Hello,

We are a small firm that builds spacecraft to order, one at a time. A survey agency has ordered one radar earth observation satellite to measure how land and ice move. We need one this year, and no repeat is planned.

It will fly at 747 km. The radar works at wavelengths of 24 cm and 9.4 cm, each in two polarisations, through a folding reflector 12 m across. Over that reflector the radio path may err by no more than a tenth of the shorter wavelength. The data must reach any ground station in sight. The supply is 70 V and 5 kW in sunlight, and the radar must also be able to work in the Earth's shadow.

For launch it stands on a 1194 clamp-band ring, under a fairing 4 m across inside and concentric with the ring. Folded, it may stand 7 m above the ring's face. It may weigh 2,650 kg fuelled, with at least 240 kg of hydrazine on board. Our loading equipment fills to 24 bar. Allow for 6 g along the launch axis and 3 g across it.

Nobody can help it open once it is up there. No single failed motor may leave the reflector half open. On the ground we can take the weight off moving parts, but we can't give you zero gravity for long.

We also want to reach the batteries, computer and recorder after final assembly without breaking a bonded joint.

We are a sheet-metal and machine shop. We have no autoclave, and our laser table takes sheet up to 1.25 m wide.

Please send us a layout with your reasons, and tell us plainly where it falls short.

Regards

---

**What decides the design**

The open reflector is three times as wide as the fairing. In orbit it carries almost no load, but at launch every folded piece sees 6 g along the axis and 3 g across it. So the main launch holds are separate from the hinges, and the hinges stay light.

**Getting 12 m under the fairing**

1. *A ring that furls, with a mesh in it.* An umbrella of radial ribs needs ribs 6 m long, twice the length of the radar body they would lie along. A ring of parallelogram bays folds in both directions. With 32 bays each is 1,176 mm long, and the furled ring is about 2.9 m long (1,780 + 1,111) and 0.79 m thick over its struts. With 24 bays it would be about 3.3 m long. The radar body is 2.89 m long, so 32 it is.

2. *An offset reflector.* In a centred one, the body and wings would stand in the beam. Here the feeds lie at the focus of a paraboloid of about 9.4 m focal length, and the reflector stands to one side on a boom. That keeps the wings and most of the bus out of the beam, but the radar body still shades about 3% of it.

3. *Four boom hinges.* A telescopic boom needs a drive and has play at each overlap. A boom with one knee would stack everything on top of the feeds: 670 mm to their covers, 300 for the lower boom and 1,315 for ring, mast and upper boom, or 2,285 mm from the launch axis. Swings of 125°, 30°, 30° and 90° take the boom over the feeds, round the nose and back underneath, and lay the ring in two saddles.

This packing is still too deep. The ring's axis lies 1,174 below the launch axis, its first upright 381 further, and the back of the upper boom 540 beyond that: 2,095 mm, against 2,000.

**Opening the ring when a motor fails**

4. *One cable, two winches.* A 1.2 mm cable runs through all 32 telescopic diagonals, and each end has its own spool. Each diagonal shortens by 782 mm, so 25 m is wound in. If one motor stops, its brake holds that end and the other spool has room for all 25 m. At 8 N m on a 25 mm radius the pull is 320 N, and about 240 N once all 25 m is on one spool. About 1.3% is lost at each pulley, so after 64 pulleys some 43% is left.

5. *A spring in each bay.* Fully folded, the cable's lever in a bay is only 0.5 mm, or 0.16 N m at 320 N. A kick-off spring adds 0.2 N m (0.127 N m/rad × 1.56 rad). Gear sectors keep neighbouring bays in step.

6. *Uprights and longerons of 25 × 0.5 mm tube.* They lie side by side when furled. A longeron buckles at π² × 69,000 × 2,889 / 1,111² = 1.6 kN, and the cable's pull along it is about 0.2 kN.

**Holding the boom through launch**

7. *Pins take the launch load.* Six pin pullers tie the boom to the radar structure: two at its prongs, two at the elbow's horn and two at the mast's spreader. I estimate 7 kN on a pin at 6 g and 11 kN at 3 g; each is rated at 15 kN.

8. *Springs open the hinges and viscous dampers slow them.* The 9 mm wire gives 193,000 × 9⁴ / (64 × 121 × 12) = 13.6 N m/rad, so the root spring gains 30 N m over its 125°. A motor-driven hook then holds each hinge on two stop screws. Two steel girdles keep the ring furled until the boom is open.

**Body, fuel and power**

9. *A thrust tube inside a honeycomb box.* The tube is 1,166 mm across and 3 mm thick. At 6 g it carries 2,380 × 59 = 140 kN, or 13 MPa. With the centre of mass taken at 2.3 m above the ring, 3 g adds about 50 MPa. Annealed 5052 beside a weld yields at about 90 MPa.

10. *One titanium tank, 390 litres.* At 24 bar the 4 mm domes see 2.4 × 453.5 / (2 × 4) = 136 MPa. The 6 mm girth band sees at most 182 MPa, taken as a plain cylinder. Grade 2 yields at about 275. Screened galleries lead fuel to the outlet wherever it floats.

11. *Six solar panels on two turning wings.* Six modules of 860 W give 5,160 W from 18 m². A side of the body offers under 4 m². Four 45 Ah batteries store 12.6 kWh, and 5 kW through a 36-minute shadow takes 3 kWh.

12. *A steerable dish below.* From 747 km the Earth's edge stands 63.5° from straight down, so both axes swing 64° each way.

**Torque needed and given**

- Wing drive: a 55 kg wing has about 17 kg m² about its long axis. Reaching 1°/s in 10 s takes 0.03 N m; the reducer is rated at 67. Its 29 mm bore, for the leads, matters more than its torque.
- Reaction wheels: four, tilted 35°, each about 0.136 kg m². At 3,500 rpm one stores 50 N m s; its motor gives 0.12 N m.
- Dish: 16 N m an axis, mostly for cable loops whose drag must be measured.
- Boom latch: 4 N m on a 160 mm hook closes with 25 N.

**Making one without an autoclave**

- Skins: laser-cut aluminium in halves that fit the 1.25 m table, with a bonded splice under each butt.
- Thrust tube: two courses of two rolled halves, welded.
- Boom, mast and ring struts: stock or drawn 6061 tube, sawn.
- Hinge cheeks, nodes and lugs: milled, with bored or reamed seats.
- Dish, adapter cone and tank domes: spun.
- Launch ring: too large for the lathe, so it is routed from plate in one piece.
- Mesh: 96 flat panels and a centre, cut from the roll and sewn.
- Pylon ribs and radar frames: their pin holes are reamed together at assembly, so their pitches always agree.
- Side walls: for the screws that hold a wall on, the holes in the bought core are 8 mm, against 6.6 in the skins, because the core's holes stray further.
- Bought: cells, batteries, thrusters, reducers, motors, bearings, dampers, release nuts, pin pullers, star sensors, heat pipes and most electronics.

**Cables that cross moving joints**

The boom harness crosses each hinge in a free loop. Wing power passes through the hollow drive and a slip ring, then twists along each hinge line. Fuel lines are welded titanium with trace heaters.

**Order of assembly, and access later**

1. Weld the tank, screw it to its hoop and bond the thrust tube round it.
2. Add webs, end walls, equipped decks and side walls.
3. Fit the S-band units and modules to their shelves, bond these to the radar frames, close the shell, then add the L-band modules and feeds.
4. Screw the radar structure to the bus and the pylon to the radar structure through the two lower hatches; add the nose locks and cradle.
5. Build the boom from the root outward.
6. Build the ring open, bay by bay; thread and wind the cable, then sew in the mesh.
7. Hang the wings and fit the dish.

Each side wall comes off with 22 M6 screws and brings its wing, batteries and boxes with it. That is over 200 kg, so each wall needs lifting points for a hoist.

**Check against the brief**

- 12 m reflector, two wavelengths, two polarisations: met in layout; each patch has two crossed probes.
- Path error up to 9.4 mm: **missed** as a limit everywhere, to be tested as an rms. I estimate 7.3 mm rms from the flat mesh panels, but some 25 mm at their outer corners, so it can hold only as an rms. Unless the agency accepts that, the panels must be half as long and half as wide (25 × 0.5² = 6 mm), which takes four times as many, and more cords and ties in the nets.
- Any station in sight: to be tested. The swing is enough, 64° against 63.5°, but in a few directions near the horizon the lower aerial and the open cradle stand in part of the beam. To clear both, the dish must hang lower; how far must still be worked out.
- 70 V and 5 kW: **missed**. New cells facing the sun give 5,160 W, which leaves 3% for losses in leads, slip rings and regulator; 5% is usual, and leaves 4,900 W. A fourth panel on each wing gives 8 × 860 = 6,880 W, at the cost of a deeper folded stack, of slip rings and leads for 49 A a wing, and of a regulator for 6.9 kW; the rings now take 40 A, and the regulator 5 kW.
- Work in shadow: met for a single pass from full batteries, 3 of 12.6 kWh, but not shown orbit after orbit. Putting 3 kWh back in some 64 minutes of sun takes 2.8 kW on top of the 5 kW load, and even eight panels spare less than 1.9 kW. How often the radar can work in shadow must be worked out and put to the agency; more than that takes larger wings.
- 1194 ring: met in size, 1,194 mm across above a 1,215 mm flange; its profile must be compared with the launcher's drawing.
- 4 m fairing: **missed**. The back corners of the upper boom reach 2,100 mm from the axis, and a harness loop about 2,135. Using the 100 mm or so left between saddles and belly would not give clearance, so it needs a shallower upper boom, with its hinge moved in as well, or a wider fairing. The harness loop must come in too, since a shallower boom doesn't move it.
- Height 7 m: met, 6.03 m.
- Mass 2,650 kg: met, 2,380 kg with 265 kg of hydrazine.
- 24 bar: met by calculation; proof test to come.
- 6 g and 3 g: to be tested.
- One failed motor: to be tested, because of the pulley losses. Each boom hinge also has only one hook motor; if that fails, the spring alone holds the hinge on its stops, and whether it can must be worked out.
- Opening unaided: to be tested, one joint after another with the weight taken off.
- Sheet 1.25 m wide: met for the laser-cut metal, whose widest piece is 1,226 mm. The widest mesh panels come close to the limit and must be checked. The spun adapter cone and tank domes need wider blanks, bought as discs.
- Access: met for the joints, since only screws hold a side wall. Whether the harness has enough slack to unplug the boxes is to be tested.
- One this year: not shown. It needs a schedule with the delivery times of the bought parts and the time for the changes and tests named here.

Weak spots:

- Aluminium moves more than carbon: 8.6 m of boom grows about 10 mm over 50 °C. What that adds to the path error and does to the aim must be calculated.
- The wing reducer's bearing may see more than its static rating; its load must still be worked out and tested.
- The power board's three 10 A converters and their copper run far too hot. The converters must be cooled through the case wall and the copper made heavier, then tested in vacuum.
- The S-feed cover and the loop brackets are drawn size for size with their seats and need clearance.
- The S-feed base's end holes, 1,772 mm apart, may miss the threads in the panel, so they must be made wider or drilled together with the panel's.
- The rear thrusters reach 374 mm past the ring's face, so the launcher's adapter must clear them.

**Still too deep for the fairing and short of power**

The model that follows has none of these changes yet. Upper boom, harness loop, wings, slip rings, regulator, power board, dish, S-feed cover and base, loop brackets and lifting points hold up its release; so does the mesh, unless the agency accepts an rms.

design.py (build123d, millimetres) builds the pieces and their assembly, and ends with product, the parts list, where each made piece names the folder of its shop programs. Its other words: bodies: what moves as one, the first standing still; joins: how the copies of a body hold; joints: a tree, each at 0 in the pose drawn; stops: copies that meet at the end of a range; loops: pins that close a linkage; couples: gears, screws, belts and cables; springs: their two ends; cables: drawn only; order: each copy with the way it comes from, and how far; show: about six seconds of the product at work; stands: false if it is held, hung or bolted down; slings: cloth or cord fast to two bodies; yearly: how many are made in a year; spec: the ratings, loads, sizes and flows of such a product; drives: what moves each axis; tools: tool points with their payload; balances: it walks, flies, swims or balances; tolerances: datums, sizes and fits that matter, by piece. Part 1 of 7:

FILE: design.py
import math
from collections import defaultdict
from contextlib import contextmanager

from build123d import *


# Places are measured from the middle of the bus: x along the wings, y toward the launch ring, z toward the reflector.
BOND = 0.05  # glue line in a round seat, on the diameter
BOND_LINE = 0.2  # and on a large face, where glass beads in the glue set it
LEAD = 0.5  # lead-in chamfer
PRESS = 0.02  # interference of a press fit
RING_FIT = 0.01  # and of a bearing ring: k5 on the shaft, N7 in the bore

# ISO 4762 cap screws: head diameter, key, pitch, clearance hole. Every screw is set in thread-locking compound.
SCREWS = {2: (3.8, 1.5, 0.4, 2.4), 3: (5.5, 2.5, 0.5, 3.4), 4: (7, 3, 0.7, 4.5), 5: (8.5, 4, 0.8, 5.5), 6: (10, 5, 1, 6.6),
          8: (13, 6, 1.25, 9), 10: (16, 8, 1.5, 11)}
# Bought parts that screw in: thread, pitch, length
STUDS = {"Large thruster": (16, 2, 16), "Small thruster": (16, 2, 16), "Tank valve": (16, 2, 16), "Port plug": (16, 2, 16), "Aerial": (16, 2, 16),
         "Tank gauge": (16, 2, 16), "Line union": (12, 1.5, 12), "Block heater": (8, 1, 20),
         "Socket": (16, 1, 12), "Output socket": (32, 1.5, 12), "Latch plunger": (8, 1, 15), "Pin puller": (16, 1.5, 12)}
GROMMET_T, GROMMET_L, GROMMET_LIP = 0.75, 6, 1.5

# Bus: honeycomb walls round a thrust tube
SKIN, CORE = 1.5, 27
WALL = CORE + 2 * SKIN
SPLICE_W, SIDE_SPLICE_W, WING_SPLICE_W = 100, 200, 60  # strips under the butt of two skins
BUS_OUT = 895  # middle to the outside of side walls and decks
BUS_IN = BUS_OUT - WALL
BUS_END = 850  # middle to the outside of the end walls
SIDE_Y, SIDE_Z = 880, 1000  # the side walls stand out past the decks and end walls
SIDE_EAR = [(-SIDE_Y, 190), (-1170, 300), (-1170, 565), (-SIDE_Y, 615)]
CLEAT, CLEAT_T, CLEAT_L = 50, 8, 1600
CORE_HOLE = 8  # round the screws that hold a side wall on, since the bought core's holes stray further than the skins'
TUBE_R, TUBE_T = 583, 3
HOOP_W, HOOP_H, HOOP_SCREWS = 40, 50, 16
HOOP_R = TUBE_R - TUBE_T - HOOP_W / 2
WEB_T, WEB_FLANGE, WEB_L, WEB_GAP = 3, 40, 660, 200  # each web is in two lengths
NUT_STRIP, WEB_SCREWS = (8, 30, 560), (3, 250)  # the side walls unscrew, for access to all that is inside
LAUNCH_RING = [(570, -52), (579, -52), (580 - BOND_LINE, -49), (580 - BOND_LINE, 0), (597, 0), (597, 34), (607.5, 38), (607.5, 46), (587, 46), (587, 12), (570, 12)]  # 1194 clamp-band ring
RING_SCREWS, RING_SCREW_Z = 32, -41
CONE_T, CONE_BORE, CONE_FLAT, CONE_R, CONE_RISE, CONE_BEND = 3, 450, 725, 797, 150, 20
TANK_R, TANK_T, TANK_FLANGE, TANK_HOLE = 453.5, 4, 6, 30  # 390 litres at 24 bar
TANK_STUB, GIRTH_R, GIRTH_T = 25, 458, 6  # a band carries the flange outside, and meets each dome in a butt weld where its bending has died out
GALLERIES, GALLERY, GALLERY_WALL, GALLERY_END = 4, (25, 12), 0.5, -430  # screened channels from pole to pole pass only liquid, wherever thrust settles it
SUMP_D, SUMP_H, SUMP_TOP, PORT_H, PORT_BORE = 80, 20, 451, 45, 10
HEATER_BAND, HEATER_T, HEATER_X = (24, 36), 1.5, 18  # latitudes of a dome's heater mat; a block's heater from its inlet
FILL_AT, FILL_D = (300, -700), 16  # x and z of the fuel's fill valve in the rear wall; the gas's is opposite
POST_D, POST_H, POST_Y, POST_Z = 85, 162, 527, (590, -55, -700)  # hold-downs of the folded wings
NUT_D, NUT_H = 60, 110
RADIATOR_L, RADIATOR_W, RADIATOR_T, RADIATOR_Z = 1500, 375, 0.5, (312, -388)
DECK_RADIATOR, DECK_RADIATOR_AT = (320, 480), (400, -560)
STRIP_Y, STRIP_W, STRIP_H, STRIP_T, STRIP_L = 240, 20, 12, 1.5, 1860
FIN_H, FIN_W, FIN_T, FIN_L = 80, 30, 3, 220
OUTRIGGER, OUTRIGGER_T, OUTRIGGER_L, OUTRIGGER_X, OUTRIGGER_Z = 120, 5, 305, 695, 770
BLOCK = 90  # thruster block
THRUSTER_SIZE = {"Large thruster": 1, "Small thruster": 0.6}
AERIAL_D, AERIAL_H, AERIAL_X, AERIAL_Y = 40, 320, 620, -665
AERIAL_BAR, AERIAL_PITCH = (240, 50, 20), 160
ANTENNA_AT, SUN_SENSOR_AT = (620, -170), (740, 720)  # x and y on the decks
BATTERY = (520, 300, 190)
BIG_UNIT, SMALL_UNIT = (360, 240, 200), (240, 180, 140)
DIPLEXER, DIPLEXER_AT = (200, 100, 40), (-160, -300)  # it puts both transmitters on the one line to the dish
RESISTOR, RESISTOR_AT = (66, 48, 26), (600, 250)  # burns what the wheels give back when they brake; y and z on a side wall
DECK_UNITS = (800, 560)  # pitch of the units under the top deck
UNIT_EDGE = 20  # edge of a unit to its screws
ROD_D, ROD_L, ROD_FEET = 40, 700, 500  # torque rods
EAR, EAR_T = 20, 10  # mounting flanges of the milled cases
CASE, CASE_WALL, BOSS_H, SOCKET_X = (300, 220, 80), 8, 10, 122
BOARD, BOARD_T, BOARD_HOLES, BOARD_POSTS = (200, 140), 1.6, (180, 120), [(0, 50), (0, -50)]

# Star sensors
WEDGE, WEDGE_H, WEDGE_ANGLE = (120, 230), 45, 27
CAMERA_L, CAMERA_RIM, CAMERA_EAR = 170, 10, 105
BAFFLE_D, WIDE_BAFFLE_D, BAFFLE_T, BAFFLE_L = 130, 170, 2, 330
HOOD_D, HOOD_L, HOOD_NECK = 195, 205, 20
FRONT_SENSOR, FRONT_SENSOR_AIM = (-1160, 857), 126.5  # y and z on the pylon; degrees from +y toward +z
REAR_SENSOR, REAR_SENSOR_AIM = (470, 518), 31  # x and y on the top deck; degrees from x toward +y

# Reaction wheels
WHEEL_X, WHEEL_Y, WHEEL_TILT = 540, 440, 35
STAND, STAND_T, STAND_H = 200, 6, 120
WHEEL_BASE_D, WHEEL_BASE_T, WHEEL_SCREW_R = 370, 12, 177
WHEEL_COVER_R, WHEEL_COVER_H, WHEEL_COVER_T = 165, 68, 1.5
FLYWHEEL_D, FLYWHEEL_RIM, FLYWHEEL_H, FLYWHEEL_WEB = 320, 20, 32, 6
HUB_D, HUB_Z = 42, 26  # the hub's bearings and the flywheel begin at this height above the base
HUB_FLANGE, HUB_FLANGE_T, HUB_PCD, SLIP = 70, 6, 58, 0.01  # flywheel and inner rings are clamped, since a press would pinch the bearings
HUB_CAP_T, HUB_CAP_BORE = 6, 27  # its lip clamps the outer rings on the hub's shoulder
WHEEL_AXLE, WHEEL_STATOR_Z = 16, 7
WASHER = (20, 10.5, 2)  # ISO 7089 M10, which clamps the inner rings
WHEEL_BEARING = (15, 20.4, 32, 9)  # 6002: bore, inner ring, outside, width
WHEEL_MOTOR = (50, 8, 16, 35, 26)  # frameless: outside, stack, length, stator bore, rotor bore

# Downlink dish
DISH_D, DISH_FOCAL, DISH_FLAT, DISH_T, DISH_LEAN, DISH_SWING = 600, 150, 80, 1.5, 12, 64
DISH_RIBS, DISH_RIB_T, DISH_RIB_SPAN, DISH_RIB_DEPTHS = 6, 2, (70, 290), (20, 5)  # on its back: from radius to radius, and how deep at each
GIMBAL_Y, GIMBAL_DROP, GIMBAL_STEP, DISH_ARM = -90, 100, 110, 140
ACTUATOR_D, ACTUATOR_L, OUTPUT_D, OUTPUT_H, ACTUATOR_PCD = 90, 70, 60, 8, 44
GIMBAL_T, LINK_X, LINK_Y, FEED_BORE = 8, 44, 64, 12
FEED_HORN = [(FEED_BORE / 2, 0), (DISH_FLAT / 2, 0), (DISH_FLAT / 2, 14), (17, 14), (17, 68), (15, 68), (FEED_BORE / 2, 42)]
HORN_FOCUS, SUB_D, SUB_T, SUB_ROD_D, SUB_ROD_R = 65, 80, 4, 4, 35  # a hyperboloid passes the horn's beam back to the dish
GIMBAL_BASE, GIMBAL_LINK, DISH_BRACKET, LINK_ENDS = (100, 140), (80, 110), (80, 220), (78, -145)  # legs of the three angles; the link's ends from the roll axis
ROLL_LOCK, PITCH_LOCK, DISH_LOCK_R, DISH_LOCK_GAP = (60, 52, 80), (60, 75, 36), 65, 2  # legs and length of two angles, whose pin pullers lock both axes for launch
LAUNCHER, LAUNCHER_FLANGE, LAUNCHER_PROBE = (22, 42), (50, 4), 30  # diameter and length; a probe before its back wall starts the wave in the horn

RADAR_R, PANEL_T = 610, 6  # middle to the outside of a flat
PANEL_W = 500
RADAR_REAR, RADAR_SEAM, RADAR_FRONT = -1060, -1790, -3944
FRAME_T, FRAME_BORE = 12, 480
FRAME_Y = (RADAR_REAR, RADAR_SEAM + FRAME_T / 2, -2524, -3204, RADAR_FRONT + FRAME_T)
REAR_L, FRONT_L = RADAR_REAR - RADAR_SEAM, RADAR_SEAM - RADAR_FRONT
SHELF_W = 390
SHELF_PIPES, SHELF_PIPE_HALF = (8, 260), 140  # they carry the S-band heat from each shelf to the panel behind it
CAP_LEG, CAP_T = 35, 3
ROW_Y = -2850  # middle of the feeds and of the rows of modules
MODULE, MODULE_WALL, MODULE_PITCH, MODULE_TILE = (190, 160, 74), 6, 170, (200, 160, 2)
MODULE_BOARD = (120, 100)
S_MODULE, S_MODULE_PITCH = (300, 70, 50), 84
SIDE_BOX, SIDE_PLATE, SIDE_BOX_Y = (480, 290, 50), (530, 310, 3), (-1500, -2185, -2870, -3555)
SIDE_NOTCH = (40, 60)  # in a rear corner of each radiator
SMALL_PLATE, SMALL_PLATE_Y = (110, 310, 3), -1150
MIRROR, MIRROR_Y = (420, 570, 3), -1475
HATCH, HATCH_SCREWS = (350, 500), (390, 180)  # each mirror unscrews, for the screws and splices inside
GRILLE, GRILLE_Y, GRILLE_SLOTS = (420, 2100, 2), -2840, (4, 7)
TILE, TILE_X, TILE_PITCH, TILE_FLOOR, TILE_COVER = (310, 336, 54), 60, 346, 6, 3
TILE_CLAMP = (40, 60, 3)  # over both ends of each seam
CAVITY, CAVITY_PITCH, PATCH, PATCH_Z, PROBE = (290, 154), 164, 105, 26, 35  # two probes at right angles give the two polarisations
S_FEED, S_FEED_X, S_PATCHES = (110, 2070, 35), -158, 24
S_BASE_T, S_COVER_T, S_SPACER_T = 15, 3, 5
S_PATCH, S_SPACER_D, S_SPIGOT, S_PROBE = 40, 6, 4, 12  # half a wave at 3.2 GHz, less the fringe, over air
REST_AT, REST_D, REST_L = (490, -4260, 232), 100, 170  # on a tripod; it takes no launch load
PYLON_RIB, PYLON_RIB_X, RIB_PIN = (25, 110), 80, (8, 30)  # two beams from frame to frame carry the pylon
KEEL_T, KEEL_WINDOW = 20, (150, 60)  # two ribs between the front frames carry the chin seats
PAD_D, PAD_T = 60, 6

# The reflector's launch cradle
CRADLE_X, CRADLE_Y, CRADLE_Z = 490, -2530, -960
RAIL_CHORD, RAIL_R, RAIL_W, RAIL_T, RAIL_BOSS, RAIL_PLAY = 835, 530, 76, 30, 45, 0.2
RAIL_PAD, RAIL_PAD_W, RAIL_TONGUE = 75, 44, 60
RAIL_ROOT, RAIL_FLARE = 62, 0.16  # each rail widens toward its hinge, over this share of its length
RAIL_IN = 235  # middle of the cradle to the inside of the upper rails
ARM_AIM, ARM_SWING = (222, 234), (61, 83)  # shut, the arms go round the furled reflector and its mast
RUNG_D, RUNG_T, RUNG_AT = 35, 4, 100
PIVOT_D, STOP_D, STOP_R = 24, 8, 30
NODE_W, NODE_T, NODE_UP = 90, 50, 130
CRADLE_SPRING = dict(wire=4, radius=16, pitch=4.5, leg=104)
SADDLE_R, SADDLE_W, SADDLE_T, SADDLE_Z, SADDLE_HALF, SADDLE_LEG = 426, 64, 35, -1174, 64, 34
SADDLE_FOOT, SADDLE_Y = 168, (-1100, -3903)
BIPOD_FOOT, BIPOD_UP = (80, 200), 110
BOLSTER_W, BOLSTER_H, BOLSTER_T = 170, 50, 40  # on the mast's back, where the lower rails steady it; their pull goes through the spreader, and not across the furled ring
TIE_POST_D, TIE_POST_L, TIE_POST_EYE, TIE_D = 70, 155, 22, 5  # a wire rope draws the shut arms to a release nut in this post

BOOM, BOOM_T = 300, 3
ROOT_Y, ROOT_Z, ROOT_LEAN, BOOM_LEAN = -540, 1370, 30, 5
LOWER_L, ELBOW_LEG, MIDDLE_L, UPPER_L = 3980, 360, 2450, 1345
ELBOW_BEND, ELBOW_R = ROOT_LEAN - BOOM_LEAN, 6
BOOM_SWING = (125, 30, 30, 90)  # all forward: at its four stops the boom wraps round the radar's nose and lays the reflector in its saddles
BOOM_IN = BOOM / 2 - BOOM_T
SETBACK = BOOM / 2  # hinge axis to the end of a tube
CHEEK_T, CHEEK_HALF, CHEEK_HUB, CHEEK_WAIST, CHEEK_SHANK, CHEEK_GAP = 16, 143, 80, 70, 120, 2
FORK_IN = BOOM_IN - CHEEK_T
TONGUE_IN = FORK_IN - CHEEK_GAP - CHEEK_T
HINGE_BEARING = (25, 32, 47, 12)  # 6005
CHEEK_BORES, SHAFT_FLAT = (25.2, 25.4), 11  # the shaft is stepped, so that it is pressed only through each cheek's own 16; a flat turns the damper
SHANK_SCREWS, SHANK_BOND = (180, 90), 0.1  # the screws draw the tube's walls onto the glue line of the shanks
FOLD_STOP_AT, LOCK_R, LOCK_AIM = 70, 95, 75  # a dowel that the tongue's edge meets, and the launch lock of a hinge
PULLER_D, PULLER_L, PULLER_PIN, PULLER_STROKE = 24, 40, 10, 20
BEARING_SEAT = HINGE_BEARING[2] - RING_FIT
HINGE_SPRING = dict(wire=9, radius=60.5, pitch=11, turns=12, leg=130)
BRIDGE_Y, BRIDGE_T, FORK_BRIDGE_L, TONGUE_BRIDGE_L = 65, 20, 175, 145
STOP_HEAD, STOP_X = 6.4, 40  # ISO 4017 M10 stop screws; the shims that set the latch's preload are left out
LATCH_Z, LATCH_PIN_Z, LATCH_PIN_D, LATCH_SINK, LATCH_SWING = -120, 40, 16, 12, 20
HOOK_T, HOOK_HUB, HOOK_W = 13, 20, 24
JOURNAL_D, JOURNAL_L = 20, 5.3  # the hook runs in the bridge on a dry film, and the motor only turns it
CAN_D, CAN_FLANGE, CAN_FLANGE_T, CAN_PCD = 110, 140, 8, 125
DAMPER_L, ROOT_DAMPER_L, DAMPER_HUB = 140, 58, 40
SENSOR_CAP_L, POT_D, POT_H = 50, 60, 14
KEEPER = (80, DAMPER_HUB + 0.2, 3)  # under the cap it covers the outer ring, as the damper does on the other side
SHAFT_OUT = 40  # the hinge shaft stands out of each cheek
GEARBOX_D, GEAR_MOTOR_L, GEAR_SHAFT, GEAR_FLAT, GEAR_PCD = 42, 117, 8, 3, 32
GEAR_TORQUE, GEAR_SPEED = (4, 4.5), 360  # N m running and at the drivers' 2 A limit; degrees a second
PYLON = [(-670, 1200), (-840, 1190), (-1783, 625), (-1783, RADAR_R), (-1190, RADAR_R), (-850, 905), (-640, 905), (-520, 1160)]
PYLON_FOOT_L, PYLON_FOOT_T, PYLON_FOOT_Y = 480, 20, -1460
HORN_T, HORN_SKIN, HORN_REACH, HORN_TIP, HORN_AIM = 82, 12, 600, 90, 80
HORN_PIN, HORN_BED, HORN_BED_Z, HORN_SCREWS = (-195, 585), (140, 20), -245, (-292, -242, -195)  # the horn is screwed to two plates across the elbow
PRONG_D, PRONG_L, PRONG_X, PRONG_OUT, PRONG_AT, VEE_T, VEE_CROTCH = 65, 410, 255, 180, (1640, 3775), 30, 36
SEAT_T, SEAT_FOOT, SEAT_PIN_UP, SEAT_PLAY = 50, 85, 25, 2  # for launch the first two prongs stand on seats, and are pinned to them
BULKHEAD_T, BULKHEAD_BAR = 20, 36  # in the tube, behind the first vee
BACKING, BACKING_PITCH = (220, 30, 12), 64  # tapped strips inside the tubes, behind the second vee and the spreader
# Launch hold-downs. Two pin pullers tie the elbow's horn to a fork on the nose, and two the mast's spreader to seats on its chin, so no hinge carries a moment.
# At 6 g along the launch axis a pin takes 7 kN at most, and at 3 g across it 11 kN; each bears 15
LOCK_T, LOCK_GAP, LOCK_HOLE = STUDS["Pin puller"][2], 1, PULLER_PIN + 0.1  # the wall that takes a pin puller, and the play beside it
FORK_REACH, FORK_H, FORK_NOSE, FORK_PLATE_T = 80, 90, 25, 12  # from the pins to the fork's back, its height, and its cheeks past the pins
FORK_LEG, FORK_PAD, FORK_FEET = (30, 4), (70, 130, 10), (0, 90, 180)  # three legs, which aim at the pins, stand over the front frame
SPREADER_PIN, SPREADER_ROOTS, SPREADER_W, SPREADER_T = (-800, -105), ((500, -105), (500, -660)), 44, 20  # y and z from the first upright's foot
BRACE_T, BRACE_BAR, BRACE_TIP, BRACE_BAYS = 12, 22, -720, 3
CHIN_T, CHIN_BOSS, CHIN_RECESS, CHIN_ARMS, CHIN_FACE, CHIN_SOLE = 20, 30, 100, (120, 270), 30, 25  # arms on the end cover and under the belly, and their depths
CHIN_FACE_SCREWS, CHIN_SOLE_SCREWS = (75, 105), (100, 150, 200, 250)  # from the chin's edge
DRUM_D, DRUM_L, TIP_EYE_D = 130, 120, 50
MOTOR_COVER_D, MOTOR_COVER_T, MOTOR_COVER_L = 100, 8, 136

# Mast, measured from the foot of the reflector's first upright
MAST_OFFSET, MAST_UP = 390, 1020  # the upper boom's axis behind it, the fourth hinge below it
MAST_W, MAST_D, MAST_FOOT, MAST_TOP = 190, 120, -380, 1950
MAST_Y = MAST_OFFSET - BOOM / 2 - MAST_D
HEEL_D, HEEL_L = 90, 560
STANDOFF_W, STANDOFF_H, STANDOFF_Z = 24, 60, (230, 580, 930)
BAND_W, BAND_D, BAND_T, BAND_H, BAND_Z = MAST_W + 2 * BOOM_T, MAST_D + 2 * BOOM_T, BOOM_T - BOND_LINE / 2, 40, 780
PRIME_W, PRIME_T, PRIME_SCREWS, PRIME_ARM, PRIME_FIN = 170, 8, 144, 12, 50  # flanges, arm and fin of the first upright's two nodes
HOUSING_W, HOUSING_D, HOUSING_T, HOUSING_Z, HOUSING_H = 390, 205, 2, 1010, 590
CHANNEL_T, CHANNEL_LIP = 3, 25  # the housing's back, which stays on the mast when the two halves of its cover come off sideways
COVER_BLOCK, COVER_BLOCK_X = (16, 16, 20), 70
SPOOL_D, SPOOL_FLANGE, SPOOL_WALL, SPOOL_HUB, SPOOL_GROOVE = 44, 72, 3, 4, 20  # one for each end of the cable; either can take all 25 m of it
SPOOL_L, SPOOL_GAP, SPOOL_LAYERS = SPOOL_HUB + SPOOL_GROOVE + 2 * SPOOL_WALL, 1, 5
SPOOL_Y, SPOOL_Z, LEAD_Y, LEAD_Z = 82, 1120, 6, -25  # axes of the spool, and of the two pulleys that lead the cable to it
WINCH_BRACKET, WINCH_T, WINCH_MOTOR_L = (64, 55, 80), 6, 142
WINCH_TORQUE, WINCH_SPEED = (8, 9), 180  # the latches' motor at twice their ratio
CROWN_D, CROWN_INNER, CROWN_BAR, CROWN_T, CROWN_Z = 730, 320, 28, 12, 1850
# Two girdles keep the ring furled until the boom is open. Each runs from a reel on one side of the mast round the bundle to a release nut on the other, and coils itself up when let go
GIRDLE_AT, GIRDLE_OUT, GIRDLE_BRACKET = ((75, 7), (155, CROWN_Z + CROWN_T / 2)), 35, (60, 60, 6, 60)  # y and z: round the foot nodes, and round the crown
REEL_D, RELEASE_D, REEL_H, GIRDLE_STUD = 50, 40, 30, 5
DISC_D, DISC_T, DISC_Z, DISC_OUT, DISC_POST = 690, 4, -1838, 100, 60
DISC_POST_Z = -1480
DISC_STAY, DISC_STAY_PITCH = (40, 160, 5, 50), 400  # four angles carry the disc from the boom's side walls
DUCT_W, DUCT_H, DUCT_T, DUCT_GAP = 36, 24, 2, 180  # either side of the hinge the duct ends, and a hose bridges it

RIM_R, RIM_H, BAYS, FOLD = 6000, 1780, 32, 89.5
STEP = 360 / BAYS
KINK = STEP / 2
BAY = 2 * RIM_R * math.sin(math.radians(KINK))
STRUT_D, STRUT_T, SLEEVE_T, SLIDER_D, SLIDER_L = 25, 0.5, 0.8, 23, 950
PIVOT_5, PIVOT_3, PIVOT_DIAGONAL = 51, 14, (25.5, 12)  # pivots from the middle of a node: furled, its five struts lie side by side
LONGERON = BAY - PIVOT_5 - PIVOT_3
DRAWN_IN = 76  # from this fold on, 3.4 m across, the ring passes the lower boom as the last hinge swings
FURLED_R = RIM_R * (PIVOT_5 + PIVOT_3 + LONGERON * math.cos(math.radians(FOLD))) / BAY
DIAGONAL_RUN, DIAGONAL_RISE = BAY - 2 * PIVOT_DIAGONAL[0], RIM_H - 2 * PIVOT_DIAGONAL[1]
DIAGONAL = math.hypot(DIAGONAL_RUN, DIAGONAL_RISE)
DIAGONAL_LEAN = math.degrees(math.atan2(DIAGONAL_RUN, DIAGONAL_RISE))
LUG_T, LUG_R, LUG_NECK, COLLAR, PLUG, PIN_D, LUG_BORE = 6, 8, 26, 2, 16, 5, 5.03
NODE_SLOT, NODE_CHEEK, NODE_EDGE, NODE_H = 6.2, 3, 9, 23
FORK_W, FORK_SLOT = 11.2, 11.4  # at a five-way node each lug is a fork, round a pulley or a spring
BEAD_D, BEAD_L = 32, 30  # the collar at the middle of an upright
MODULE_M, TEETH, BACKLASH = 2, 14, 0.7  # gear sectors; the play takes up the kink between two bays
PULLEY_D, PULLEY_T, ROPE_R, ROPE_D, ROPE_HOLE = 18, 4.8, 8, 1.2, 2.5  # a pulley on each pin of a diagonal; the cable runs so far from its axis
PULLEY_BEARING, PULLEY_RACE = (10, PIN_D, 4), (6.5, 6)  # outside, bore and width; the inner ring is wider than the pulley
PULLEY_BORE = PULLEY_BEARING[0] - RING_FIT
ROPE_X = PIVOT_DIAGONAL[0] - ROPE_R
KICK_AIM = 30
KICK_SPRING = dict(wire=1.2, radius=8, pitch=1.3, turns=3 + KICK_AIM / 360, leg=12, tail=32)  # starts each bay from the full fold, where the cable has no lever
GUARD_W, GUARD_H, GUARD_BAR, GUARD_T, GUARD_Y = 200, 290, 36, 3, 14.5
MESH_T, MESH_EDGE, MESH_SCALLOP = 0.1, 40, 60
MESH_TAB_H, MESH_TAB_T, MESH_HEM = 20, 0.5, 60  # a panel's corners are sewn round the tabs over so many degrees
MESH_SEAMS = (RIM_R, 4550, 3100, 1900, 600)  # each facet is a flat panel
MESH_PAIRED = 2  # from this row inward, where the gores are narrow, a panel spans two
NET_SAG = 700

WING_W, WING_H, WING_CORE, WING_SKIN, WING_GAP = 1600, 1900, 25, 0.5, 45
WING_ROOT, WING_FIRST = 1023, 1740
WING_LINES = (WING_ROOT, *(WING_FIRST + k * (WING_W + WING_GAP) for k in range(3)))
CELLS, CELL_GAP, CELL_T = (26, 24), 3, 0.6
DIODES, RISER_AT, RISER_HALF = (140, 100, 3), 400, 850  # potted blocking diodes and the wires to them, on the back of each panel, from its middle
DIODES_AT = ((140, 755), (140, 170), (140, -70), (140, -340), (-340, -500), (-700, 160), (RISER_AT, -RISER_HALF + 50))
BLADE_L, BLADE_H, BLADE_OFFSET, KNUCKLE_R, KNUCKLE_T = 70, 52, 17, 16, 12
KNUCKLE_RELIEF, BLADE_PLAY, SHIM = 2, 1.1, (18, 12.1, 1)  # a sleeve and a shim locate one hinge of each line, and the other floats
BUSH_D, BUSH_BORE, CATCHER_D, CATCHER_FLOOR, BOLT_L, BOLT_STROKE = 30, 14, 20, 3, 120, 85  # a bolt draws the folded panels' bushes onto each release nut
WING_PIN, SYNC_D, ROOT_SYNC_D, SYNC_T, SYNC_LIFT = 12, 38, 72, 12, 8
LOOP_HUB, LOOP_BORE = 22, 14  # the pulley of the yoke's loop, through which the power cable runs
CLIP = (9, 18.5, 1.1)  # DIN 6799: groove, outside, thickness
WING_SPRING = dict(wire=2, radius=13, pitch=2.2, turns=11, leg=24)
PLUNGER_D, PLUNGER_PITCH, PLUNGER_L = STUDS["Latch plunger"]
PLUNGER_PIN, PLUNGER_STROKE, PLUNGER_Z, PLUNGER_AIM = 4, 4, -18, -60  # the latch of each hinge line
PLUNGER_TIP, PLUNGER_TAPER, PLUNGER_OFFSET = 2.6, 5.5, 0.27  # its 7 degree taper bears on one side of the hole, and wedges the blades onto their stop
ROOT_BLADE_Z = 52
WING_DAMPER, WING_DAMPER_HUB, DAMPER_STUB, DAMPER_ARM = (44, 30, 6), (18, 18), (10, 16, 4), (54, 12)  # on each root hinge; through the loops it slows all four lines
YOKE_W, YOKE_T, YOKE_ROOT, YOKE_TIP = 55, 1.5, (1130, 92), 315  # an arm's inner end as x and z, and its outer end's z
GUSSET_X, GUSSET_T = 1240, 1.5
YOKE_BAR_X, YOKE_BAR_Z, YOKE_BAR_W, YOKE_BAR_T = 1275, (-480, 300), 36, 8
SPUR_L = 290
SPUR = [(x, y - 1.5 * BLADE_H) for x, y in ((0, 0), (0, BLADE_H + 10), (-SPUR_L, BLADE_H / 2 + 10), (-SPUR_L, 0))]

# Wing drives, measured outward from the side wall
REDUCER_SEAT = 25
REDUCER_D, REDUCER_FLANGE, REDUCER_FLANGE_T, REDUCER_PCD, REDUCER_DEPTH = 90, 115, 9, 102, 27.5  # hollow strain wave unit, size 25
REDUCER_OUT_D, REDUCER_OUT_Z, REDUCER_OUT_PCD = 76, 21, 57
REDUCER_SHAFT, REDUCER_BORE, REDUCER_IN_D, REDUCER_IN_Z, REDUCER_IN_PCD, REDUCER_RATIO = 35, 29, 42, -33.5, 35.5, 160
WING_MOTOR = (85, 13, 24, 63, 51)
WING_STATOR_Z, ROTOR_SHAFT_L = -31, 31
DRIVE_D, DRIVE_FLANGE, DRIVE_FLANGE_T, DRIVE_PCD, DRIVE_DEPTH, DRIVE_COVER_T = 106, 160, 10, 140, 120, 4
QUILL_D, QUILL_BORE = 25, 19
WING_LEAD_D, WING_LEAD_R, DRIVE_COVER_BORE = 4.5, 17.5, 42  # two leads of 8 mm2 loop from the back of the slip ring's rotor into the quill
ENCODER_D, ENCODER_H, ENCODER_Z, SLIP_RING_D, SLIP_RING_L = 64, 10, -60, 78, 50
FLANGE_T = WING_ROOT - BLADE_L - BUS_OUT - REDUCER_SEAT - REDUCER_OUT_Z

UP = (Align.CENTER, Align.CENTER, Align.MIN)
DOWN = (Align.CENTER, Align.CENTER, Align.MAX)
CUT = Mode.SUBTRACT
SIDES = (1, -1)
HANDS = {1: "right", -1: "left"}


# ---------------------------------------------------------------- Features that many pieces share

HOLES = defaultdict(dict)  # the hole series of each piece, placed with its screws and cables in the layout below


def sin(degrees):
    return math.sin(math.radians(degrees))


def cos(degrees):
    return math.cos(math.radians(degrees))


def tan(degrees):
    return math.tan(math.radians(degrees))


def polar(radius, degrees, centre=(0, 0)):
    return (centre[0] + radius * cos(degrees), centre[1] + radius * sin(degrees))


def frame(origin, x, z):
    return Location(Plane(origin, x, z))


def point(place, *xyz):
    return (place * Pos(*xyz)).position


def toward(place, *xyz):
    return point(place, *xyz) - place.position


def spaced(count, pitch):
    return [(k - (count - 1) / 2) * pitch for k in range(count)]


def corners(length, width):
    return [(a * length / 2, b * width / 2) for a in SIDES for b in SIDES]


def hole_series(piece):
    """Cuts the piece's clearance holes, counterbores and tapped holes."""
    sizes = defaultdict(list)
    for place, d, depth, pitch in HOLES[piece].values():
        sizes[d, depth].append(place)
        if pitch:  # the core hole runs on under the thread
            sizes[d - pitch, depth + 2 * pitch].append(place)
    for (d, depth), places in sizes.items():
        with Locations(*places):
            Cylinder(d / 2, depth, align=DOWN, mode=CUT)


def step(d, z0, z1, mode=Mode.ADD):
    """One diameter of a round piece."""
    with Locations((0, 0, z0)):
        Cylinder(d / 2, z1 - z0, align=UP, mode=mode)


def hexagon(across_flats, z0, z1):
    with BuildSketch(Plane.XY.offset(z0)) as head:
        RegularPolygon(across_flats / 2, 6, major_radius=False)
    extrude(head.sketch, amount=z1 - z0)


def rims(part, *heights):
    """The round edges at these heights."""
    return [e for e in part.edges().filter_by(GeomType.CIRCLE) if any(abs(e.arc_center.Z - z) < 1e-3 for z in heights)]


def outline(*points, mode=Mode.ADD):
    turning = sum(a[0] * b[1] - a[1] * b[0] for a, b in zip(points, points[1:] + points[:1]))
    Polygon(*(points if turning > 0 else points[::-1]), align=None, mode=mode)


def round_corners(sketch, radius, *spots):
    fillet([v for v in sketch.vertices() if any(math.dist((v.X, v.Y), spot) < 0.5 for spot in spots)], radius)


def both_sides(half):
    """An outline that is symmetric about the y axis."""
    return [*half, *((-x, y) for x, y in half[::-1])]


def plate(length, width, thickness, piece=None):
    with BuildPart() as sheet:
        with BuildSketch():
            Rectangle(length, width)
        extrude(amount=thickness)
        hole_series(piece)
    return sheet.part


def ring(outside, bore, height, piece=None):
    with BuildPart() as tube:
        with BuildSketch():
            Circle(outside / 2)
            if bore:
                Circle(bore / 2, mode=CUT)
        extrude(amount=height)
        hole_series(piece)
    return tube.part


def box_tube(width, depth, wall, length, piece=None):
    with BuildPart() as tube:
        with BuildSketch():
            RectangleRounded(width, depth, 2 * wall)
            RectangleRounded(width - 2 * wall, depth - 2 * wall, wall, mode=CUT)
        extrude(amount=length)
        hole_series(piece)
    return tube.part


def angle_bar(width, height, wall, length, piece=None):
    """Stock angle with its corner on the z axis."""
    with BuildPart() as bar:
        with BuildSketch():
            outline((0, 0), (width, 0), (width, wall), (wall, wall), (wall, height), (0, height))
        extrude(amount=length / 2, both=True)
        hole_series(piece)
    return bar.part


def splice_recess(length, width, core, skin):
    """In both faces of a core, for the strips that join its skins."""
    with Locations((0, 0, 0), (0, 0, core)):
        Box(length, width, 2 * skin, mode=CUT)


def wall_core(length, width, recess, piece):
    with BuildPart() as core:
        Box(length, width, CORE, align=UP)
        splice_recess(*recess, CORE, SKIN)
        hole_series(piece)
    return core.part


def bent_section(points, radius, thickness):
    """The section of a sheet whose middle follows the points."""
    with BuildSketch() as section:
        with BuildLine():
            path = FilletPolyline(*points, radius=radius)
        for edge in path.edges():
            near, far = ([edge @ u + (edge % u).cross(Vector(0, 0, s * thickness / 2)) for u in (0, 0.5, 1)] for s in SIDES)
            sides = [Edge.make_line(p[0], p[2]) if edge.geom_type == GeomType.LINE else Edge.make_three_point_arc(*p) for p in (near, far)]
            strip = Face(Wire([sides[0], Edge.make_line(near[2], far[2]), sides[1], Edge.make_line(far[0], near[0])]))
            add(strip if strip.normal_at().Z > 0 else -strip)
    return section.sketch


def torsion_spring(wire, radius, pitch, turns, leg, tail=None):
    """The coils are drawn as a plain ring; the first leg comes in along x."""
    with BuildPart() as spring:
        step(2 * radius + wire, -wire / 2, turns * pitch + wire / 2)
        Hole(radius - wire / 2)
        for place, length in ((Pos(0, -radius, 0) * Rot(0, -90, 0), leg), (Rot(0, 0, 360 * turns) * Pos(0, -radius, turns * pitch) * Rot(0, 90, 0), tail or leg)):
            with Locations(place):
                Cylinder(wire / 2 - 0.01, length, align=UP)
    return spring.part


def milled_case(size, wall, piece, bosses=()):
    """A case that is open toward the panel that carries it, with a flange at each end."""
    length, width, height = size
    with BuildPart() as case:
        with BuildSketch():
            RectangleRounded(length + 2 * EAR, width, 6)
        extrude(amount=EAR_T)
        Box(length, width, height, align=UP)
        with BuildSketch():
            RectangleRounded(length - 2 * wall, width - 2 * wall, 12)
        extrude(amount=height - wall, mode=CUT)
        for x, y in bosses:
            with Locations((x, y, height - wall)):
                Cylinder(4, BOSS_H, align=DOWN)
        hole_series(piece)
    return case.part


def bought_unit(size, piece):
    """A qualified electronics unit: a stack of trays with a row of sockets."""
    length, width, height = size
    with BuildPart() as unit:
        with BuildSketch():
            RectangleRounded(length, width, 8)
        extrude(amount=height)
        with BuildSketch(*(Plane.XY.offset(height * k / 4) for k in (1, 2, 3))):
            Rectangle(length, width)
            RectangleRounded(length - 4, width - 4, 6, mode=CUT)
        extrude(amount=2, mode=CUT)
        with Locations(*((x, 0, height) for x in spaced(3, length / 4))):
            Box(40, 14, 8, align=UP)
        hole_series(piece)
    return unit.part


# ---------------------------------------------------------------- Standard parts


def make_screw(d, length):
    head, key = SCREWS[d][:2]
    with BuildPart() as screw:
        step(d, -length, 0)
        step(head, 0, d)
        with BuildSketch(Plane.XY.offset(d)):
            RegularPolygon(key / 2, 6, major_radius=False)
        extrude(amount=-0.55 * d, mode=CUT)
    return screw.part


def make_set_screw():
    with BuildPart() as screw:
        step(4, -8, 0)
        with BuildSketch():
            RegularPolygon(1, 6, major_radius=False)
        extrude(amount=-2.3, mode=CUT)
    return screw.part


def make_stop_screw():
    with BuildPart() as screw:
        with BuildSketch():
            RegularPolygon(8, 6, major_radius=False)
        extrude(amount=STOP_HEAD)
        step(10, -20, 0)
    return screw.part


def make_dowel(d, length):
    with BuildPart() as pin:
        step(d, 0, length)
        chamfer(rims(pin, 0, length), LEAD)
    return pin.part


def make_washer():
    return ring(*WASHER)


def make_e_clip():
    groove, outside, thickness = CLIP
    with BuildPart() as clip:
        with BuildSketch():
            Circle(outside / 2)
            Circle(groove / 2, mode=CUT)
            Rectangle(outside, 0.6 * groove, align=(Align.MIN, Align.CENTER), mode=CUT)
        extrude(amount=thickness)
    return clip.part


def make_inner_ring(bearing):
    bore, race, _, width = bearing
    return ring(race, bore, width)


def make_outer_ring(bearing):
    _, race, outside, width = bearing
    return ring(outside, race + 0.1, width)


def make_stator(motor):
    outside, stack, length, bore, _ = motor
    with BuildPart() as stator:
        step(outside - 5, (stack - length) / 2, (stack + length) / 2)  # end windings
        step(outside, 0, stack)
        Hole(bore / 2)
    return stator.part


def make_rotor(motor):
    _, stack, _, gap, bore = motor
    with BuildPart() as rotor:
        step(gap - 1.2, -2, stack + 2)
        Hole(bore / 2)
    return rotor.part


def make_gear_motor(length):
    with BuildPart() as motor:
        step(GEARBOX_D, -length, 0)
        chamfer(rims(motor, 0, -length), LEAD)
        step(25, 0, 2.5)  # centring boss
        step(GEAR_SHAFT + 0.2, -8, 3, CUT)
        with PolarLocations(GEAR_PCD / 2, 4, 45):
            Cylinder(2, 8, align=DOWN, mode=CUT)
        with Locations(*((x, 0, -length) for x in spaced(2, 28))):
            Box(0.5, 4, 6, align=DOWN)  # terminals
    return motor.part


def make_gear_motor_shaft():
    with BuildPart() as shaft:
        step(GEAR_SHAFT, -8, 22)
        with Locations((GEAR_FLAT + GEAR_SHAFT / 2, 0, 6)):
            Box(GEAR_SHAFT, GEAR_SHAFT, 16, align=UP, mode=CUT)
    return shaft.part


def make_latch_switch():
    with BuildPart() as switch:
        with Locations((0, 2.2, 0)):
            Box(19.8, 10.2, 6.4, align=UP)
        with Locations(Pos(-2.5, 7.3, 3.2) * Rot(-90, 0, 0)):
            Cylinder(1, 0.8, align=UP)  # the plunger, pressed in
        with Locations(*((x, -6.1, 3.2) for x in spaced(3, 8))):
            Box(0.5, 6.4, 3.2)
        with GridLocations(9.5, 0, 2, 1):
            Hole(1.2)
    return switch.part


def make_grommet(d, length):
    with BuildPart() as sleeve:
        step(d - BOND, -length, 0)
        step(d + 4, 0, GROMMET_LIP)
        Hole(d / 2 - GROMMET_T)
    return sleeve.part


def panel_socket(piece):
    d, _, length = STUDS[piece]
    with BuildPart() as socket:
        step(d, -length, 0)
        step(d + 10, 0, 3)
        step(d + 4, 3, 18)
        step(d, 8, 18, CUT)
        with Locations((d / 2, 0, 8)):
            Box(2, 2, 10, align=UP)  # key
    return socket.part


def make_socket():
    return panel_socket("Socket")


def make_output_socket():
    return panel_socket("Output socket")


def make_pin_puller():
    d, _, length = STUDS["Pin puller"]
    with BuildPart() as case:
        step(d, -length, 0)
        with BuildSketch():
            RegularPolygon(PULLER_D / 2 - 1.5, 6, major_radius=False)
        extrude(amount=8)
        step(PULLER_D, 8, PULLER_L)
        step(PULLER_PIN + 0.1, -length, PULLER_L - 8, CUT)
    return case.part


def make_puller_pin():  # as it stands after firing, drawn in
    with BuildPart() as pin:
        step(PULLER_PIN, -STUDS["Pin puller"][2], PULLER_L - 8)
        chamfer(rims(pin, -STUDS["Pin puller"][2]), 1)
    return pin.part


# ---------------------------------------------------------------- Bus

SIDE_OUTLINE = [(-SIDE_Y, -SIDE_Z), *SIDE_EAR, (-SIDE_Y, SIDE_Z)]
COURSE = (BUS_END - RADAR_REAR - CONE_T) / 2  # the thrust tube is rolled in two courses of two halves
WEB_SPAN = BUS_IN - TUBE_R
CONE_H = -BUS_END - RADAR_REAR - 1
CONE_LINE = [(CONE_BORE, CONE_T / 2), (CONE_FLAT, CONE_T / 2), (CONE_R, CONE_RISE), (CONE_R, CONE_H)]
COVER_LINE = [(5, WHEEL_COVER_T / 2), (WHEEL_COVER_R, WHEEL_COVER_T / 2), (WHEEL_COVER_R, WHEEL_COVER_H - WHEEL_COVER_T / 2), (WHEEL_BASE_D / 2, WHEEL_COVER_H - WHEEL_COVER_T / 2)]


def side_layer(rear, thickness, piece):
    with BuildPart() as layer:
        with BuildSketch():
            outline(*SIDE_OUTLINE, (rear, SIDE_Z), (rear, -SIDE_Z))
        extrude(amount=thickness)
        hole_series(piece)
    return layer.part


def make_side_core():
    with BuildPart() as core:
        add(side_layer(SIDE_Y, CORE, "Side core"))
        splice_recess(SIDE_SPLICE_W + 1, 2 * SIDE_Z, CORE, SKIN)
    return core.part


def make_side_splice():
    return plate(SIDE_SPLICE_W, 2 * SIDE_Z, SKIN, "Side splice")


def make_deck_splice():
    return plate(2 * BUS_IN, SPLICE_W, SKIN, "Deck splice")


def make_end_splice():
    return plate(SPLICE_W, WEB_SPAN - 2, SKIN)


def make_side_front_skin():  # every skin is in two halves
    return side_layer(0, SKIN, "Side front skin")


def make_side_rear_skin():
    return plate(SIDE_Y, 2 * SIDE_Z, SKIN, "Side rear skin")


def make_top_core():
    return wall_core(2 * BUS_IN, 2 * BUS_END, (2 * BUS_IN, SPLICE_W + 1), "Top core")


def make_top_front_skin():
    return plate(2 * BUS_IN, BUS_END, SKIN, "Top front skin")


def make_top_rear_skin():
    return plate(2 * BUS_IN, BUS_END, SKIN, "Top rear skin")


def make_bottom_core():
    return wall_core(2 * BUS_IN, 2 * BUS_END, (2 * BUS_IN, SPLICE_W + 1), "Bottom core")


def make_bottom_front_skin():
    return plate(2 * BUS_IN, BUS_END, SKIN, "Bottom front skin")


def make_bottom_rear_skin():
    return plate(2 * BUS_IN, BUS_END, SKIN, "Bottom rear skin")


def make_end_core():
    with BuildPart() as core:
        add(wall_core(2 * BUS_IN, 2 * BUS_IN, (SPLICE_W + 1, 2 * BUS_IN), "End core"))
        Hole(TUBE_R + BOND_LINE)
    return core.part


def make_end_skin():
    with BuildPart() as skin:
        with BuildSketch():
            Rectangle(BUS_IN, 2 * BUS_IN, align=(Align.MIN, Align.CENTER))
            Circle(TUBE_R + 0.5, mode=CUT)
        extrude(amount=SKIN)
        hole_series("End skin")
    return skin.part

def make_cleat():
    return angle_bar(CLEAT, CLEAT, CLEAT_T, CLEAT_L, "Cleat")


def half_shell(piece, radius=TUBE_R, wall=TUBE_T, length=COURSE):
    with BuildPart() as shell:
        with BuildSketch():
            Circle(radius)
            Circle(radius - wall, mode=CUT)
            split(bisect_by=Plane.YZ)
        extrude(amount=length)
        hole_series(piece)
    return shell.part


def make_thrust_shell():
    return half_shell("Thrust shell")


def make_rear_thrust_shell():
    return half_shell("Rear thrust shell")


def make_hoop():
    with BuildPart() as hoop:
        with BuildSketch(Plane.XZ):
            with Locations((HOOP_R - BOND_LINE, HOOP_H / 2)):
                Rectangle(HOOP_W, HOOP_H)
        revolve(axis=Axis.Z)
        hole_series("Hoop")
    return hoop.part


def make_launch_ring():  # seamless, and cut all over
    with BuildPart() as hoop:
        with BuildSketch(Plane.XZ):
            outline(*LAUNCH_RING)
        revolve(axis=Axis.Z)
        hole_series("Launch ring")
    return hoop.part


WEB_LINE = [(WEB_T / 2, WEB_FLANGE), (WEB_T / 2, WEB_T / 2), (WEB_SPAN - WEB_T / 2, WEB_T / 2), (WEB_SPAN - WEB_T / 2, WEB_FLANGE)]
WEB_WINDOWS = [(WEB_SPAN / 2, z, 140) for z in spaced(3, 210)]


def make_shear_web():
    with BuildPart() as web:
        extrude(bent_section(WEB_LINE, 2 * WEB_T, WEB_T), amount=WEB_L / 2, both=True)
        with BuildSketch(Plane.XZ):
            for x, z, d in WEB_WINDOWS:
                with Locations((x, z)):
                    Circle(d / 2)
        extrude(amount=-WEB_T, mode=CUT)
        hole_series("Shear web")
    return web.part


def make_nut_strip():
    return plate(*NUT_STRIP, "Nut strip")


def make_adapter_cone():
    with BuildPart() as cone:
        revolve(Plane.XZ * bent_section(CONE_LINE, CONE_BEND, CONE_T), Axis.Z)
        hole_series("Adapter cone")
    return cone.part


def make_tank_half():
    with BuildPart() as dome:
        with BuildSketch(Plane.XZ):
            Circle(TANK_R + TANK_T)
            Circle(TANK_R, mode=CUT)
            with Locations((TANK_HOLE / 2, TANK_STUB)):
                Rectangle(2 * TANK_R, 2 * TANK_R, align=Align.MIN, mode=Mode.INTERSECT)
        revolve(axis=Axis.Z)
    return dome.part


def make_tank_band():  # the bevels for its welds are left off
    return half_shell("Tank band", GIRTH_R, GIRTH_T, 2 * TANK_STUB)


def make_tank_flange():
    return ring(2 * HOOP_R + 32, 2 * GIRTH_R, TANK_FLANGE, "Tank flange")


GALLERY_R = math.sqrt((GIRTH_R - GIRTH_T - BOND) ** 2 - (GALLERY[0] / 2) ** 2)
POLE = math.sqrt((TANK_R + TANK_T) ** 2 - TANK_HOLE**2 / 4)


def make_tank_gallery():
    width, depth = GALLERY
    with BuildPart() as channel:
        for wall, mode in ((0, Mode.ADD), (GALLERY_WALL, CUT)):
            with BuildSketch(Plane.XZ):
                Circle(GALLERY_R - wall)
                Circle(GALLERY_R - depth + wall, mode=CUT)
                with Locations((SUMP_D / 4, GALLERY_END)):
                    Rectangle(TANK_R, 2 * TANK_R, align=Align.MIN, mode=Mode.INTERSECT)
            extrude(amount=width / 2 - wall, both=True, mode=mode)
        step(SUMP_D + BOND, 0, TANK_R, CUT)
    return channel.part


def make_gallery_ring():  # it shuts the far ends of the galleries, and ties them together
    outside, inside = (math.sqrt(radius**2 - z**2) for radius, z in ((TANK_R, GALLERY_END - SKIN), (GALLERY_R - GALLERY[1], GALLERY_END)))
    return ring(2 * round(outside - 1.5), 2 * round(inside - 4), SKIN)


def make_tank_outlet():
    with BuildPart() as outlet:
        step(SUMP_D, SUMP_TOP - SUMP_H, SUMP_TOP)
        step(TANK_HOLE + 6, SUMP_TOP, math.sqrt(TANK_R**2 - (TANK_HOLE / 2 + 3) ** 2))
        step(TANK_HOLE - 0.4, SUMP_TOP, POLE + PORT_H)
        chamfer(rims(outlet, SUMP_TOP - SUMP_H, POLE + PORT_H), LEAD)
        hole_series("Tank outlet")
    return outlet.part


def make_tank_port():
    with BuildPart() as port:
        step(TANK_HOLE - 0.4, -TANK_T, 0)
        step(TANK_HOLE + 6, 0, PORT_H)
        chamfer(rims(port, -TANK_T, PORT_H), LEAD)
        Hole(PORT_BORE / 2)
        hole_series("Tank port")
    return port.part


def make_tank_gauge():
    with BuildPart() as gauge:
        step(16, -16, 0)
        step(50, 0, 90)
        step(6, 90, 110)  # weld stub
        Hole(2)
    return gauge.part


def make_tank_valve():
    with BuildPart() as valve:
        add(make_tank_gauge())
        with Locations(Pos(0, 0, 20) * Rot(0, 90, 0)):  # the service stub, on the tank's side of the seat
            Cylinder(3, 45, align=UP)
            Cylinder(2, 45, align=UP, mode=CUT)
    return valve.part


def make_fill_valve():
    with BuildPart() as valve:
        step(6, -WALL - 20, -WALL)  # weld stub
        step(FILL_D - BOND, -WALL, 0)
        step(50, 0, 5)
        step(20, 5, 30)
        hexagon(22, 30, 45)  # sealed cap
        step(4, -WALL - 20, 10, CUT)
    return valve.part


def make_line_union():
    d, _, length = STUDS["Line union"]
    with BuildPart() as union:
        step(d, -length, 0)
        hexagon(17, 0, 8)
        step(6, 8, 28)  # weld stub
        Hole(2)
    return union.part


def make_block_heater():
    d, _, length = STUDS["Block heater"]
    with BuildPart() as heater:
        step(d, -length, 0)
        hexagon(10, 0, 14)
    return heater.part


def make_tank_heater():
    with BuildPart() as mat:
        with BuildSketch(Plane.XZ):
            Circle(TANK_R + TANK_T + HEATER_T)
            Circle(TANK_R + TANK_T, mode=CUT)
            outline((0, 0), *(polar(2 * TANK_R, latitude) for latitude in HEATER_BAND), mode=Mode.INTERSECT)
        revolve(axis=Axis.Z)
    return mat.part


def thruster(size):
    with BuildPart() as unit:
        step(16, -16, 0)
        step(50 * size, 0, 45 * size)  # valve
        step(28 * size, 45 * size, 70 * size)  # catalyst bed
        with Locations((0, 0, 70 * size)):
            Cone(10 * size, 35 * size, 50 * size, align=UP)
            Cone(4 * size, 33 * size, 50 * size, align=UP, mode=CUT)
    return unit.part


def make_large_thruster():
    return thruster(THRUSTER_SIZE["Large thruster"])


def make_small_thruster():
    return thruster(THRUSTER_SIZE["Small thruster"])


def make_port_plug():
    with BuildPart() as plug:
        step(16, -16, 0)
        step(22, 0, 4)
        with BuildSketch(Plane.XY.offset(4)):
            RegularPolygon(4, 6, major_radius=False)
        extrude(amount=-7.5, mode=CUT)
    return plug.part


def make_outrigger():
    return box_tube(OUTRIGGER, OUTRIGGER, OUTRIGGER_T, OUTRIGGER_L, "Outrigger")


def make_outrigger_lid():
    return plate(OUTRIGGER, OUTRIGGER, SKIN, "Outrigger lid")


def make_thruster_block():
    return plate(BLOCK, BLOCK, BLOCK, "Thruster block")


def make_hold_down_post():
    with BuildPart() as post:
        step(POST_D, 0, POST_H)
        step(NUT_D + BOND, POST_H - NUT_H, POST_H, CUT)
        chamfer(rims(post, 0, POST_H), 1)
        hole_series("Hold-down post")
    return post.part


def make_release_nut():
    with BuildPart() as nut:
        step(NUT_D, 0, NUT_H)
        step(10, NUT_H - 25, NUT_H, CUT)
    return nut.part


def radiator(piece):
    with BuildPart() as sheet:
        with BuildSketch():
            RectangleRounded(RADIATOR_L, RADIATOR_W, 70)
            with Locations(*corners(RADIATOR_L * 0.58, RADIATOR_W), (RADIATOR_L / 2, 0), (-RADIATOR_L / 2, 0)):
                Circle(24, mode=CUT)
        extrude(amount=RADIATOR_T)
        hole_series(piece)
    return sheet.part


def make_upper_radiator():
    return radiator("Upper radiator")


def make_lower_radiator():
    return radiator("Lower radiator")


def make_deck_radiator():
    with BuildPart() as sheet:
        with BuildSketch():
            RectangleRounded(*DECK_RADIATOR, 70)
        extrude(amount=RADIATOR_T)
        hole_series("Deck radiator")
    return sheet.part


def make_heat_pipe():
    with BuildPart() as pipe:
        with BuildSketch():
            RectangleRounded(STRIP_W, STRIP_H, 2 * STRIP_T)
        extrude(amount=STRIP_L)
        step(5, STRIP_L, STRIP_L + 12)  # pinched fill tube
    return pipe.part


def make_positioning_antenna():
    with BuildPart() as antenna:
        step(90, 0, 28)
        fillet(rims(antenna, 28), 10)
        hole_series("Positioning antenna")
    return antenna.part


def make_sun_sensor():
    with BuildPart() as head:
        Box(60, 36, 18, align=UP)
        step(20, 18, 22)
        step(12, 20, 22, CUT)  # window
        hole_series("Sun sensor")
    return head.part


def make_post_fin():
    return angle_bar(FIN_H, FIN_W, FIN_T, FIN_L)


def make_aerial_post():
    return ring(AERIAL_D, 0, AERIAL_H, "Aerial post")


def make_aerial_bar():
    return plate(*AERIAL_BAR, "Aerial bar")


def make_aerial():
    with BuildPart() as helix:
        step(16, -16, 0)
        step(36, 0, 100)
        fillet(rims(helix, 100), 8)
    return helix.part


def make_torque_rod():
    with BuildPart() as rod:
        with Locations(Pos(0, 0, ROD_D) * Rot(0, 90, 0)):
            Cylinder(ROD_D / 2, ROD_L)
        with GridLocations(ROD_FEET, 0, 2, 1):
            Box(30, ROD_D + 10, 1.6 * ROD_D, align=UP)
        hole_series("Torque rod")
    return rod.part


def make_brake_resistor():
    length, width, height = RESISTOR
    with BuildPart() as resistor:
        Box(length, width, 4, align=UP)
        Box(length, height, height, align=UP)
        with Locations(Pos(0, 0, height / 2) * Rot(0, 90, 0)):
            Cylinder(2, length + 20)  # terminals
        hole_series("Brake resistor")
    return resistor.part


def make_electronics_case():
    return milled_case(CASE, CASE_WALL, "Electronics case", corners(*BOARD_HOLES) + BOARD_POSTS)


def make_power_board():
    return plate(*BOARD, BOARD_T, "Power board")


def make_drive_board():
    return plate(*BOARD, BOARD_T, "Drive board")


def make_firing_board():
    return plate(*BOARD, BOARD_T, "Firing board")


def make_sensor_wedge():
    with BuildPart() as wedge:
        Box(*WEDGE, 2 * WEDGE_H, align=UP)
        split(bisect_by=Plane(Pos(0, 0, WEDGE_H) * Rot(0, -WEDGE_ANGLE, 0)), keep=Keep.BOTTOM)
        hole_series("Sensor wedge")
    return wedge.part


def make_star_camera(baffle, piece):
    width = baffle + 2 * CAMERA_RIM
    with BuildPart() as camera:
        Box(CAMERA_L, width, width, align=UP)
        chamfer(camera.edges().filter_by(Axis.X).group_by(Axis.Z)[-1], width / 5)
        Box(40, WEDGE[1], EAR_T, align=UP)
        with Locations(Pos(CAMERA_L / 2, 0, width / 2) * Rot(0, 90, 0)):
            Cylinder(baffle / 2 - BAFFLE_T - BOND, HOOD_NECK, align=UP)
            Cylinder(35, 50, align=UP)  # lens
        hole_series(piece)
    return camera.part


def make_baffle():
    return ring(BAFFLE_D, BAFFLE_D - 2 * BAFFLE_T, BAFFLE_L)


def make_wide_baffle():
    return ring(WIDE_BAFFLE_D, WIDE_BAFFLE_D - 2 * BAFFLE_T, BAFFLE_L)


def sun_hood(baffle):
    neck = baffle / 2 - BAFFLE_T - BOND
    with BuildPart() as hood:
        with BuildSketch(Plane.XZ):
            outline((neck - 5, -HOOD_NECK), (neck - LEAD, -HOOD_NECK), (neck, LEAD - HOOD_NECK), (neck, 0), (baffle / 2, 0), (HOOD_D / 2, HOOD_L - 25),
                    (HOOD_D / 2, HOOD_L), (HOOD_D / 2 - 4, HOOD_L), (neck - 5, HOOD_L - 110))
        revolve(axis=Axis.Z)
    return hood.part


def make_hood():
    return sun_hood(BAFFLE_D)


def make_wide_hood():
    return sun_hood(WIDE_BAFFLE_D)


def make_wheel_stand():
    with BuildPart() as stand:
        add(box_tube(STAND, STAND, STAND_T, 2 * STAND_H))
        split(bisect_by=Plane(Pos(0, 0, STAND_H) * Rot(0, WHEEL_TILT, 0)), keep=Keep.BOTTOM)
    return stand.part


def make_wheel_base():
    outside, stack = WHEEL_MOTOR[:2]
    with BuildPart() as base:
        step(WHEEL_BASE_D, -WHEEL_BASE_T, 0)
        step(outside + 14, 0, WHEEL_STATOR_Z + stack)
        step(outside - 3, 0, WHEEL_STATOR_Z, CUT)
        step(outside + BOND, WHEEL_STATOR_Z, WHEEL_STATOR_Z + stack, CUT)
        Hole(WHEEL_AXLE / 2)
        chamfer(rims(base, -WHEEL_BASE_T, WHEEL_STATOR_Z + stack), LEAD)
        hole_series("Wheel base")
    return base.part


def make_wheel_axle():
    bore, _, _, width = WHEEL_BEARING
    top = HUB_Z + 2 * width - 0.5
    with BuildPart() as axle:
        step(WHEEL_AXLE + 2 * PRESS, -WHEEL_BASE_T, 0)
        step(19, 0, HUB_Z)
        step(bore - SLIP, HUB_Z, top)
        chamfer(rims(axle, -WHEEL_BASE_T, top), LEAD)
        hole_series("Wheel axle")
    return axle.part


def make_wheel_hub():
    _, _, outside, width = WHEEL_BEARING
    top, seat = HUB_Z + 2 * width, WHEEL_STATOR_Z + WHEEL_MOTOR[1] + 2
    with BuildPart() as hub:
        step(WHEEL_MOTOR[4] - 0.03, WHEEL_STATOR_Z - 2, seat)
        step(32, seat, HUB_Z - HUB_FLANGE_T)
        step(HUB_FLANGE, HUB_Z - HUB_FLANGE_T, HUB_Z)
        step(HUB_D - 2 * SLIP, HUB_Z, top)
        Hole(11)
        step(outside - RING_FIT, HUB_Z, top, CUT)
        chamfer(rims(hub, WHEEL_STATOR_Z - 2, top), LEAD)
        hole_series("Wheel hub")
    return hub.part


def make_flywheel():
    with BuildPart() as wheel:
        step(FLYWHEEL_D, 0, FLYWHEEL_H)
        step(FLYWHEEL_D - 2 * FLYWHEEL_RIM, FLYWHEEL_WEB, FLYWHEEL_H, CUT)
        Hole(HUB_D / 2)
        chamfer(rims(wheel, 0, FLYWHEEL_H), LEAD)
        hole_series("Flywheel")
    return wheel.part
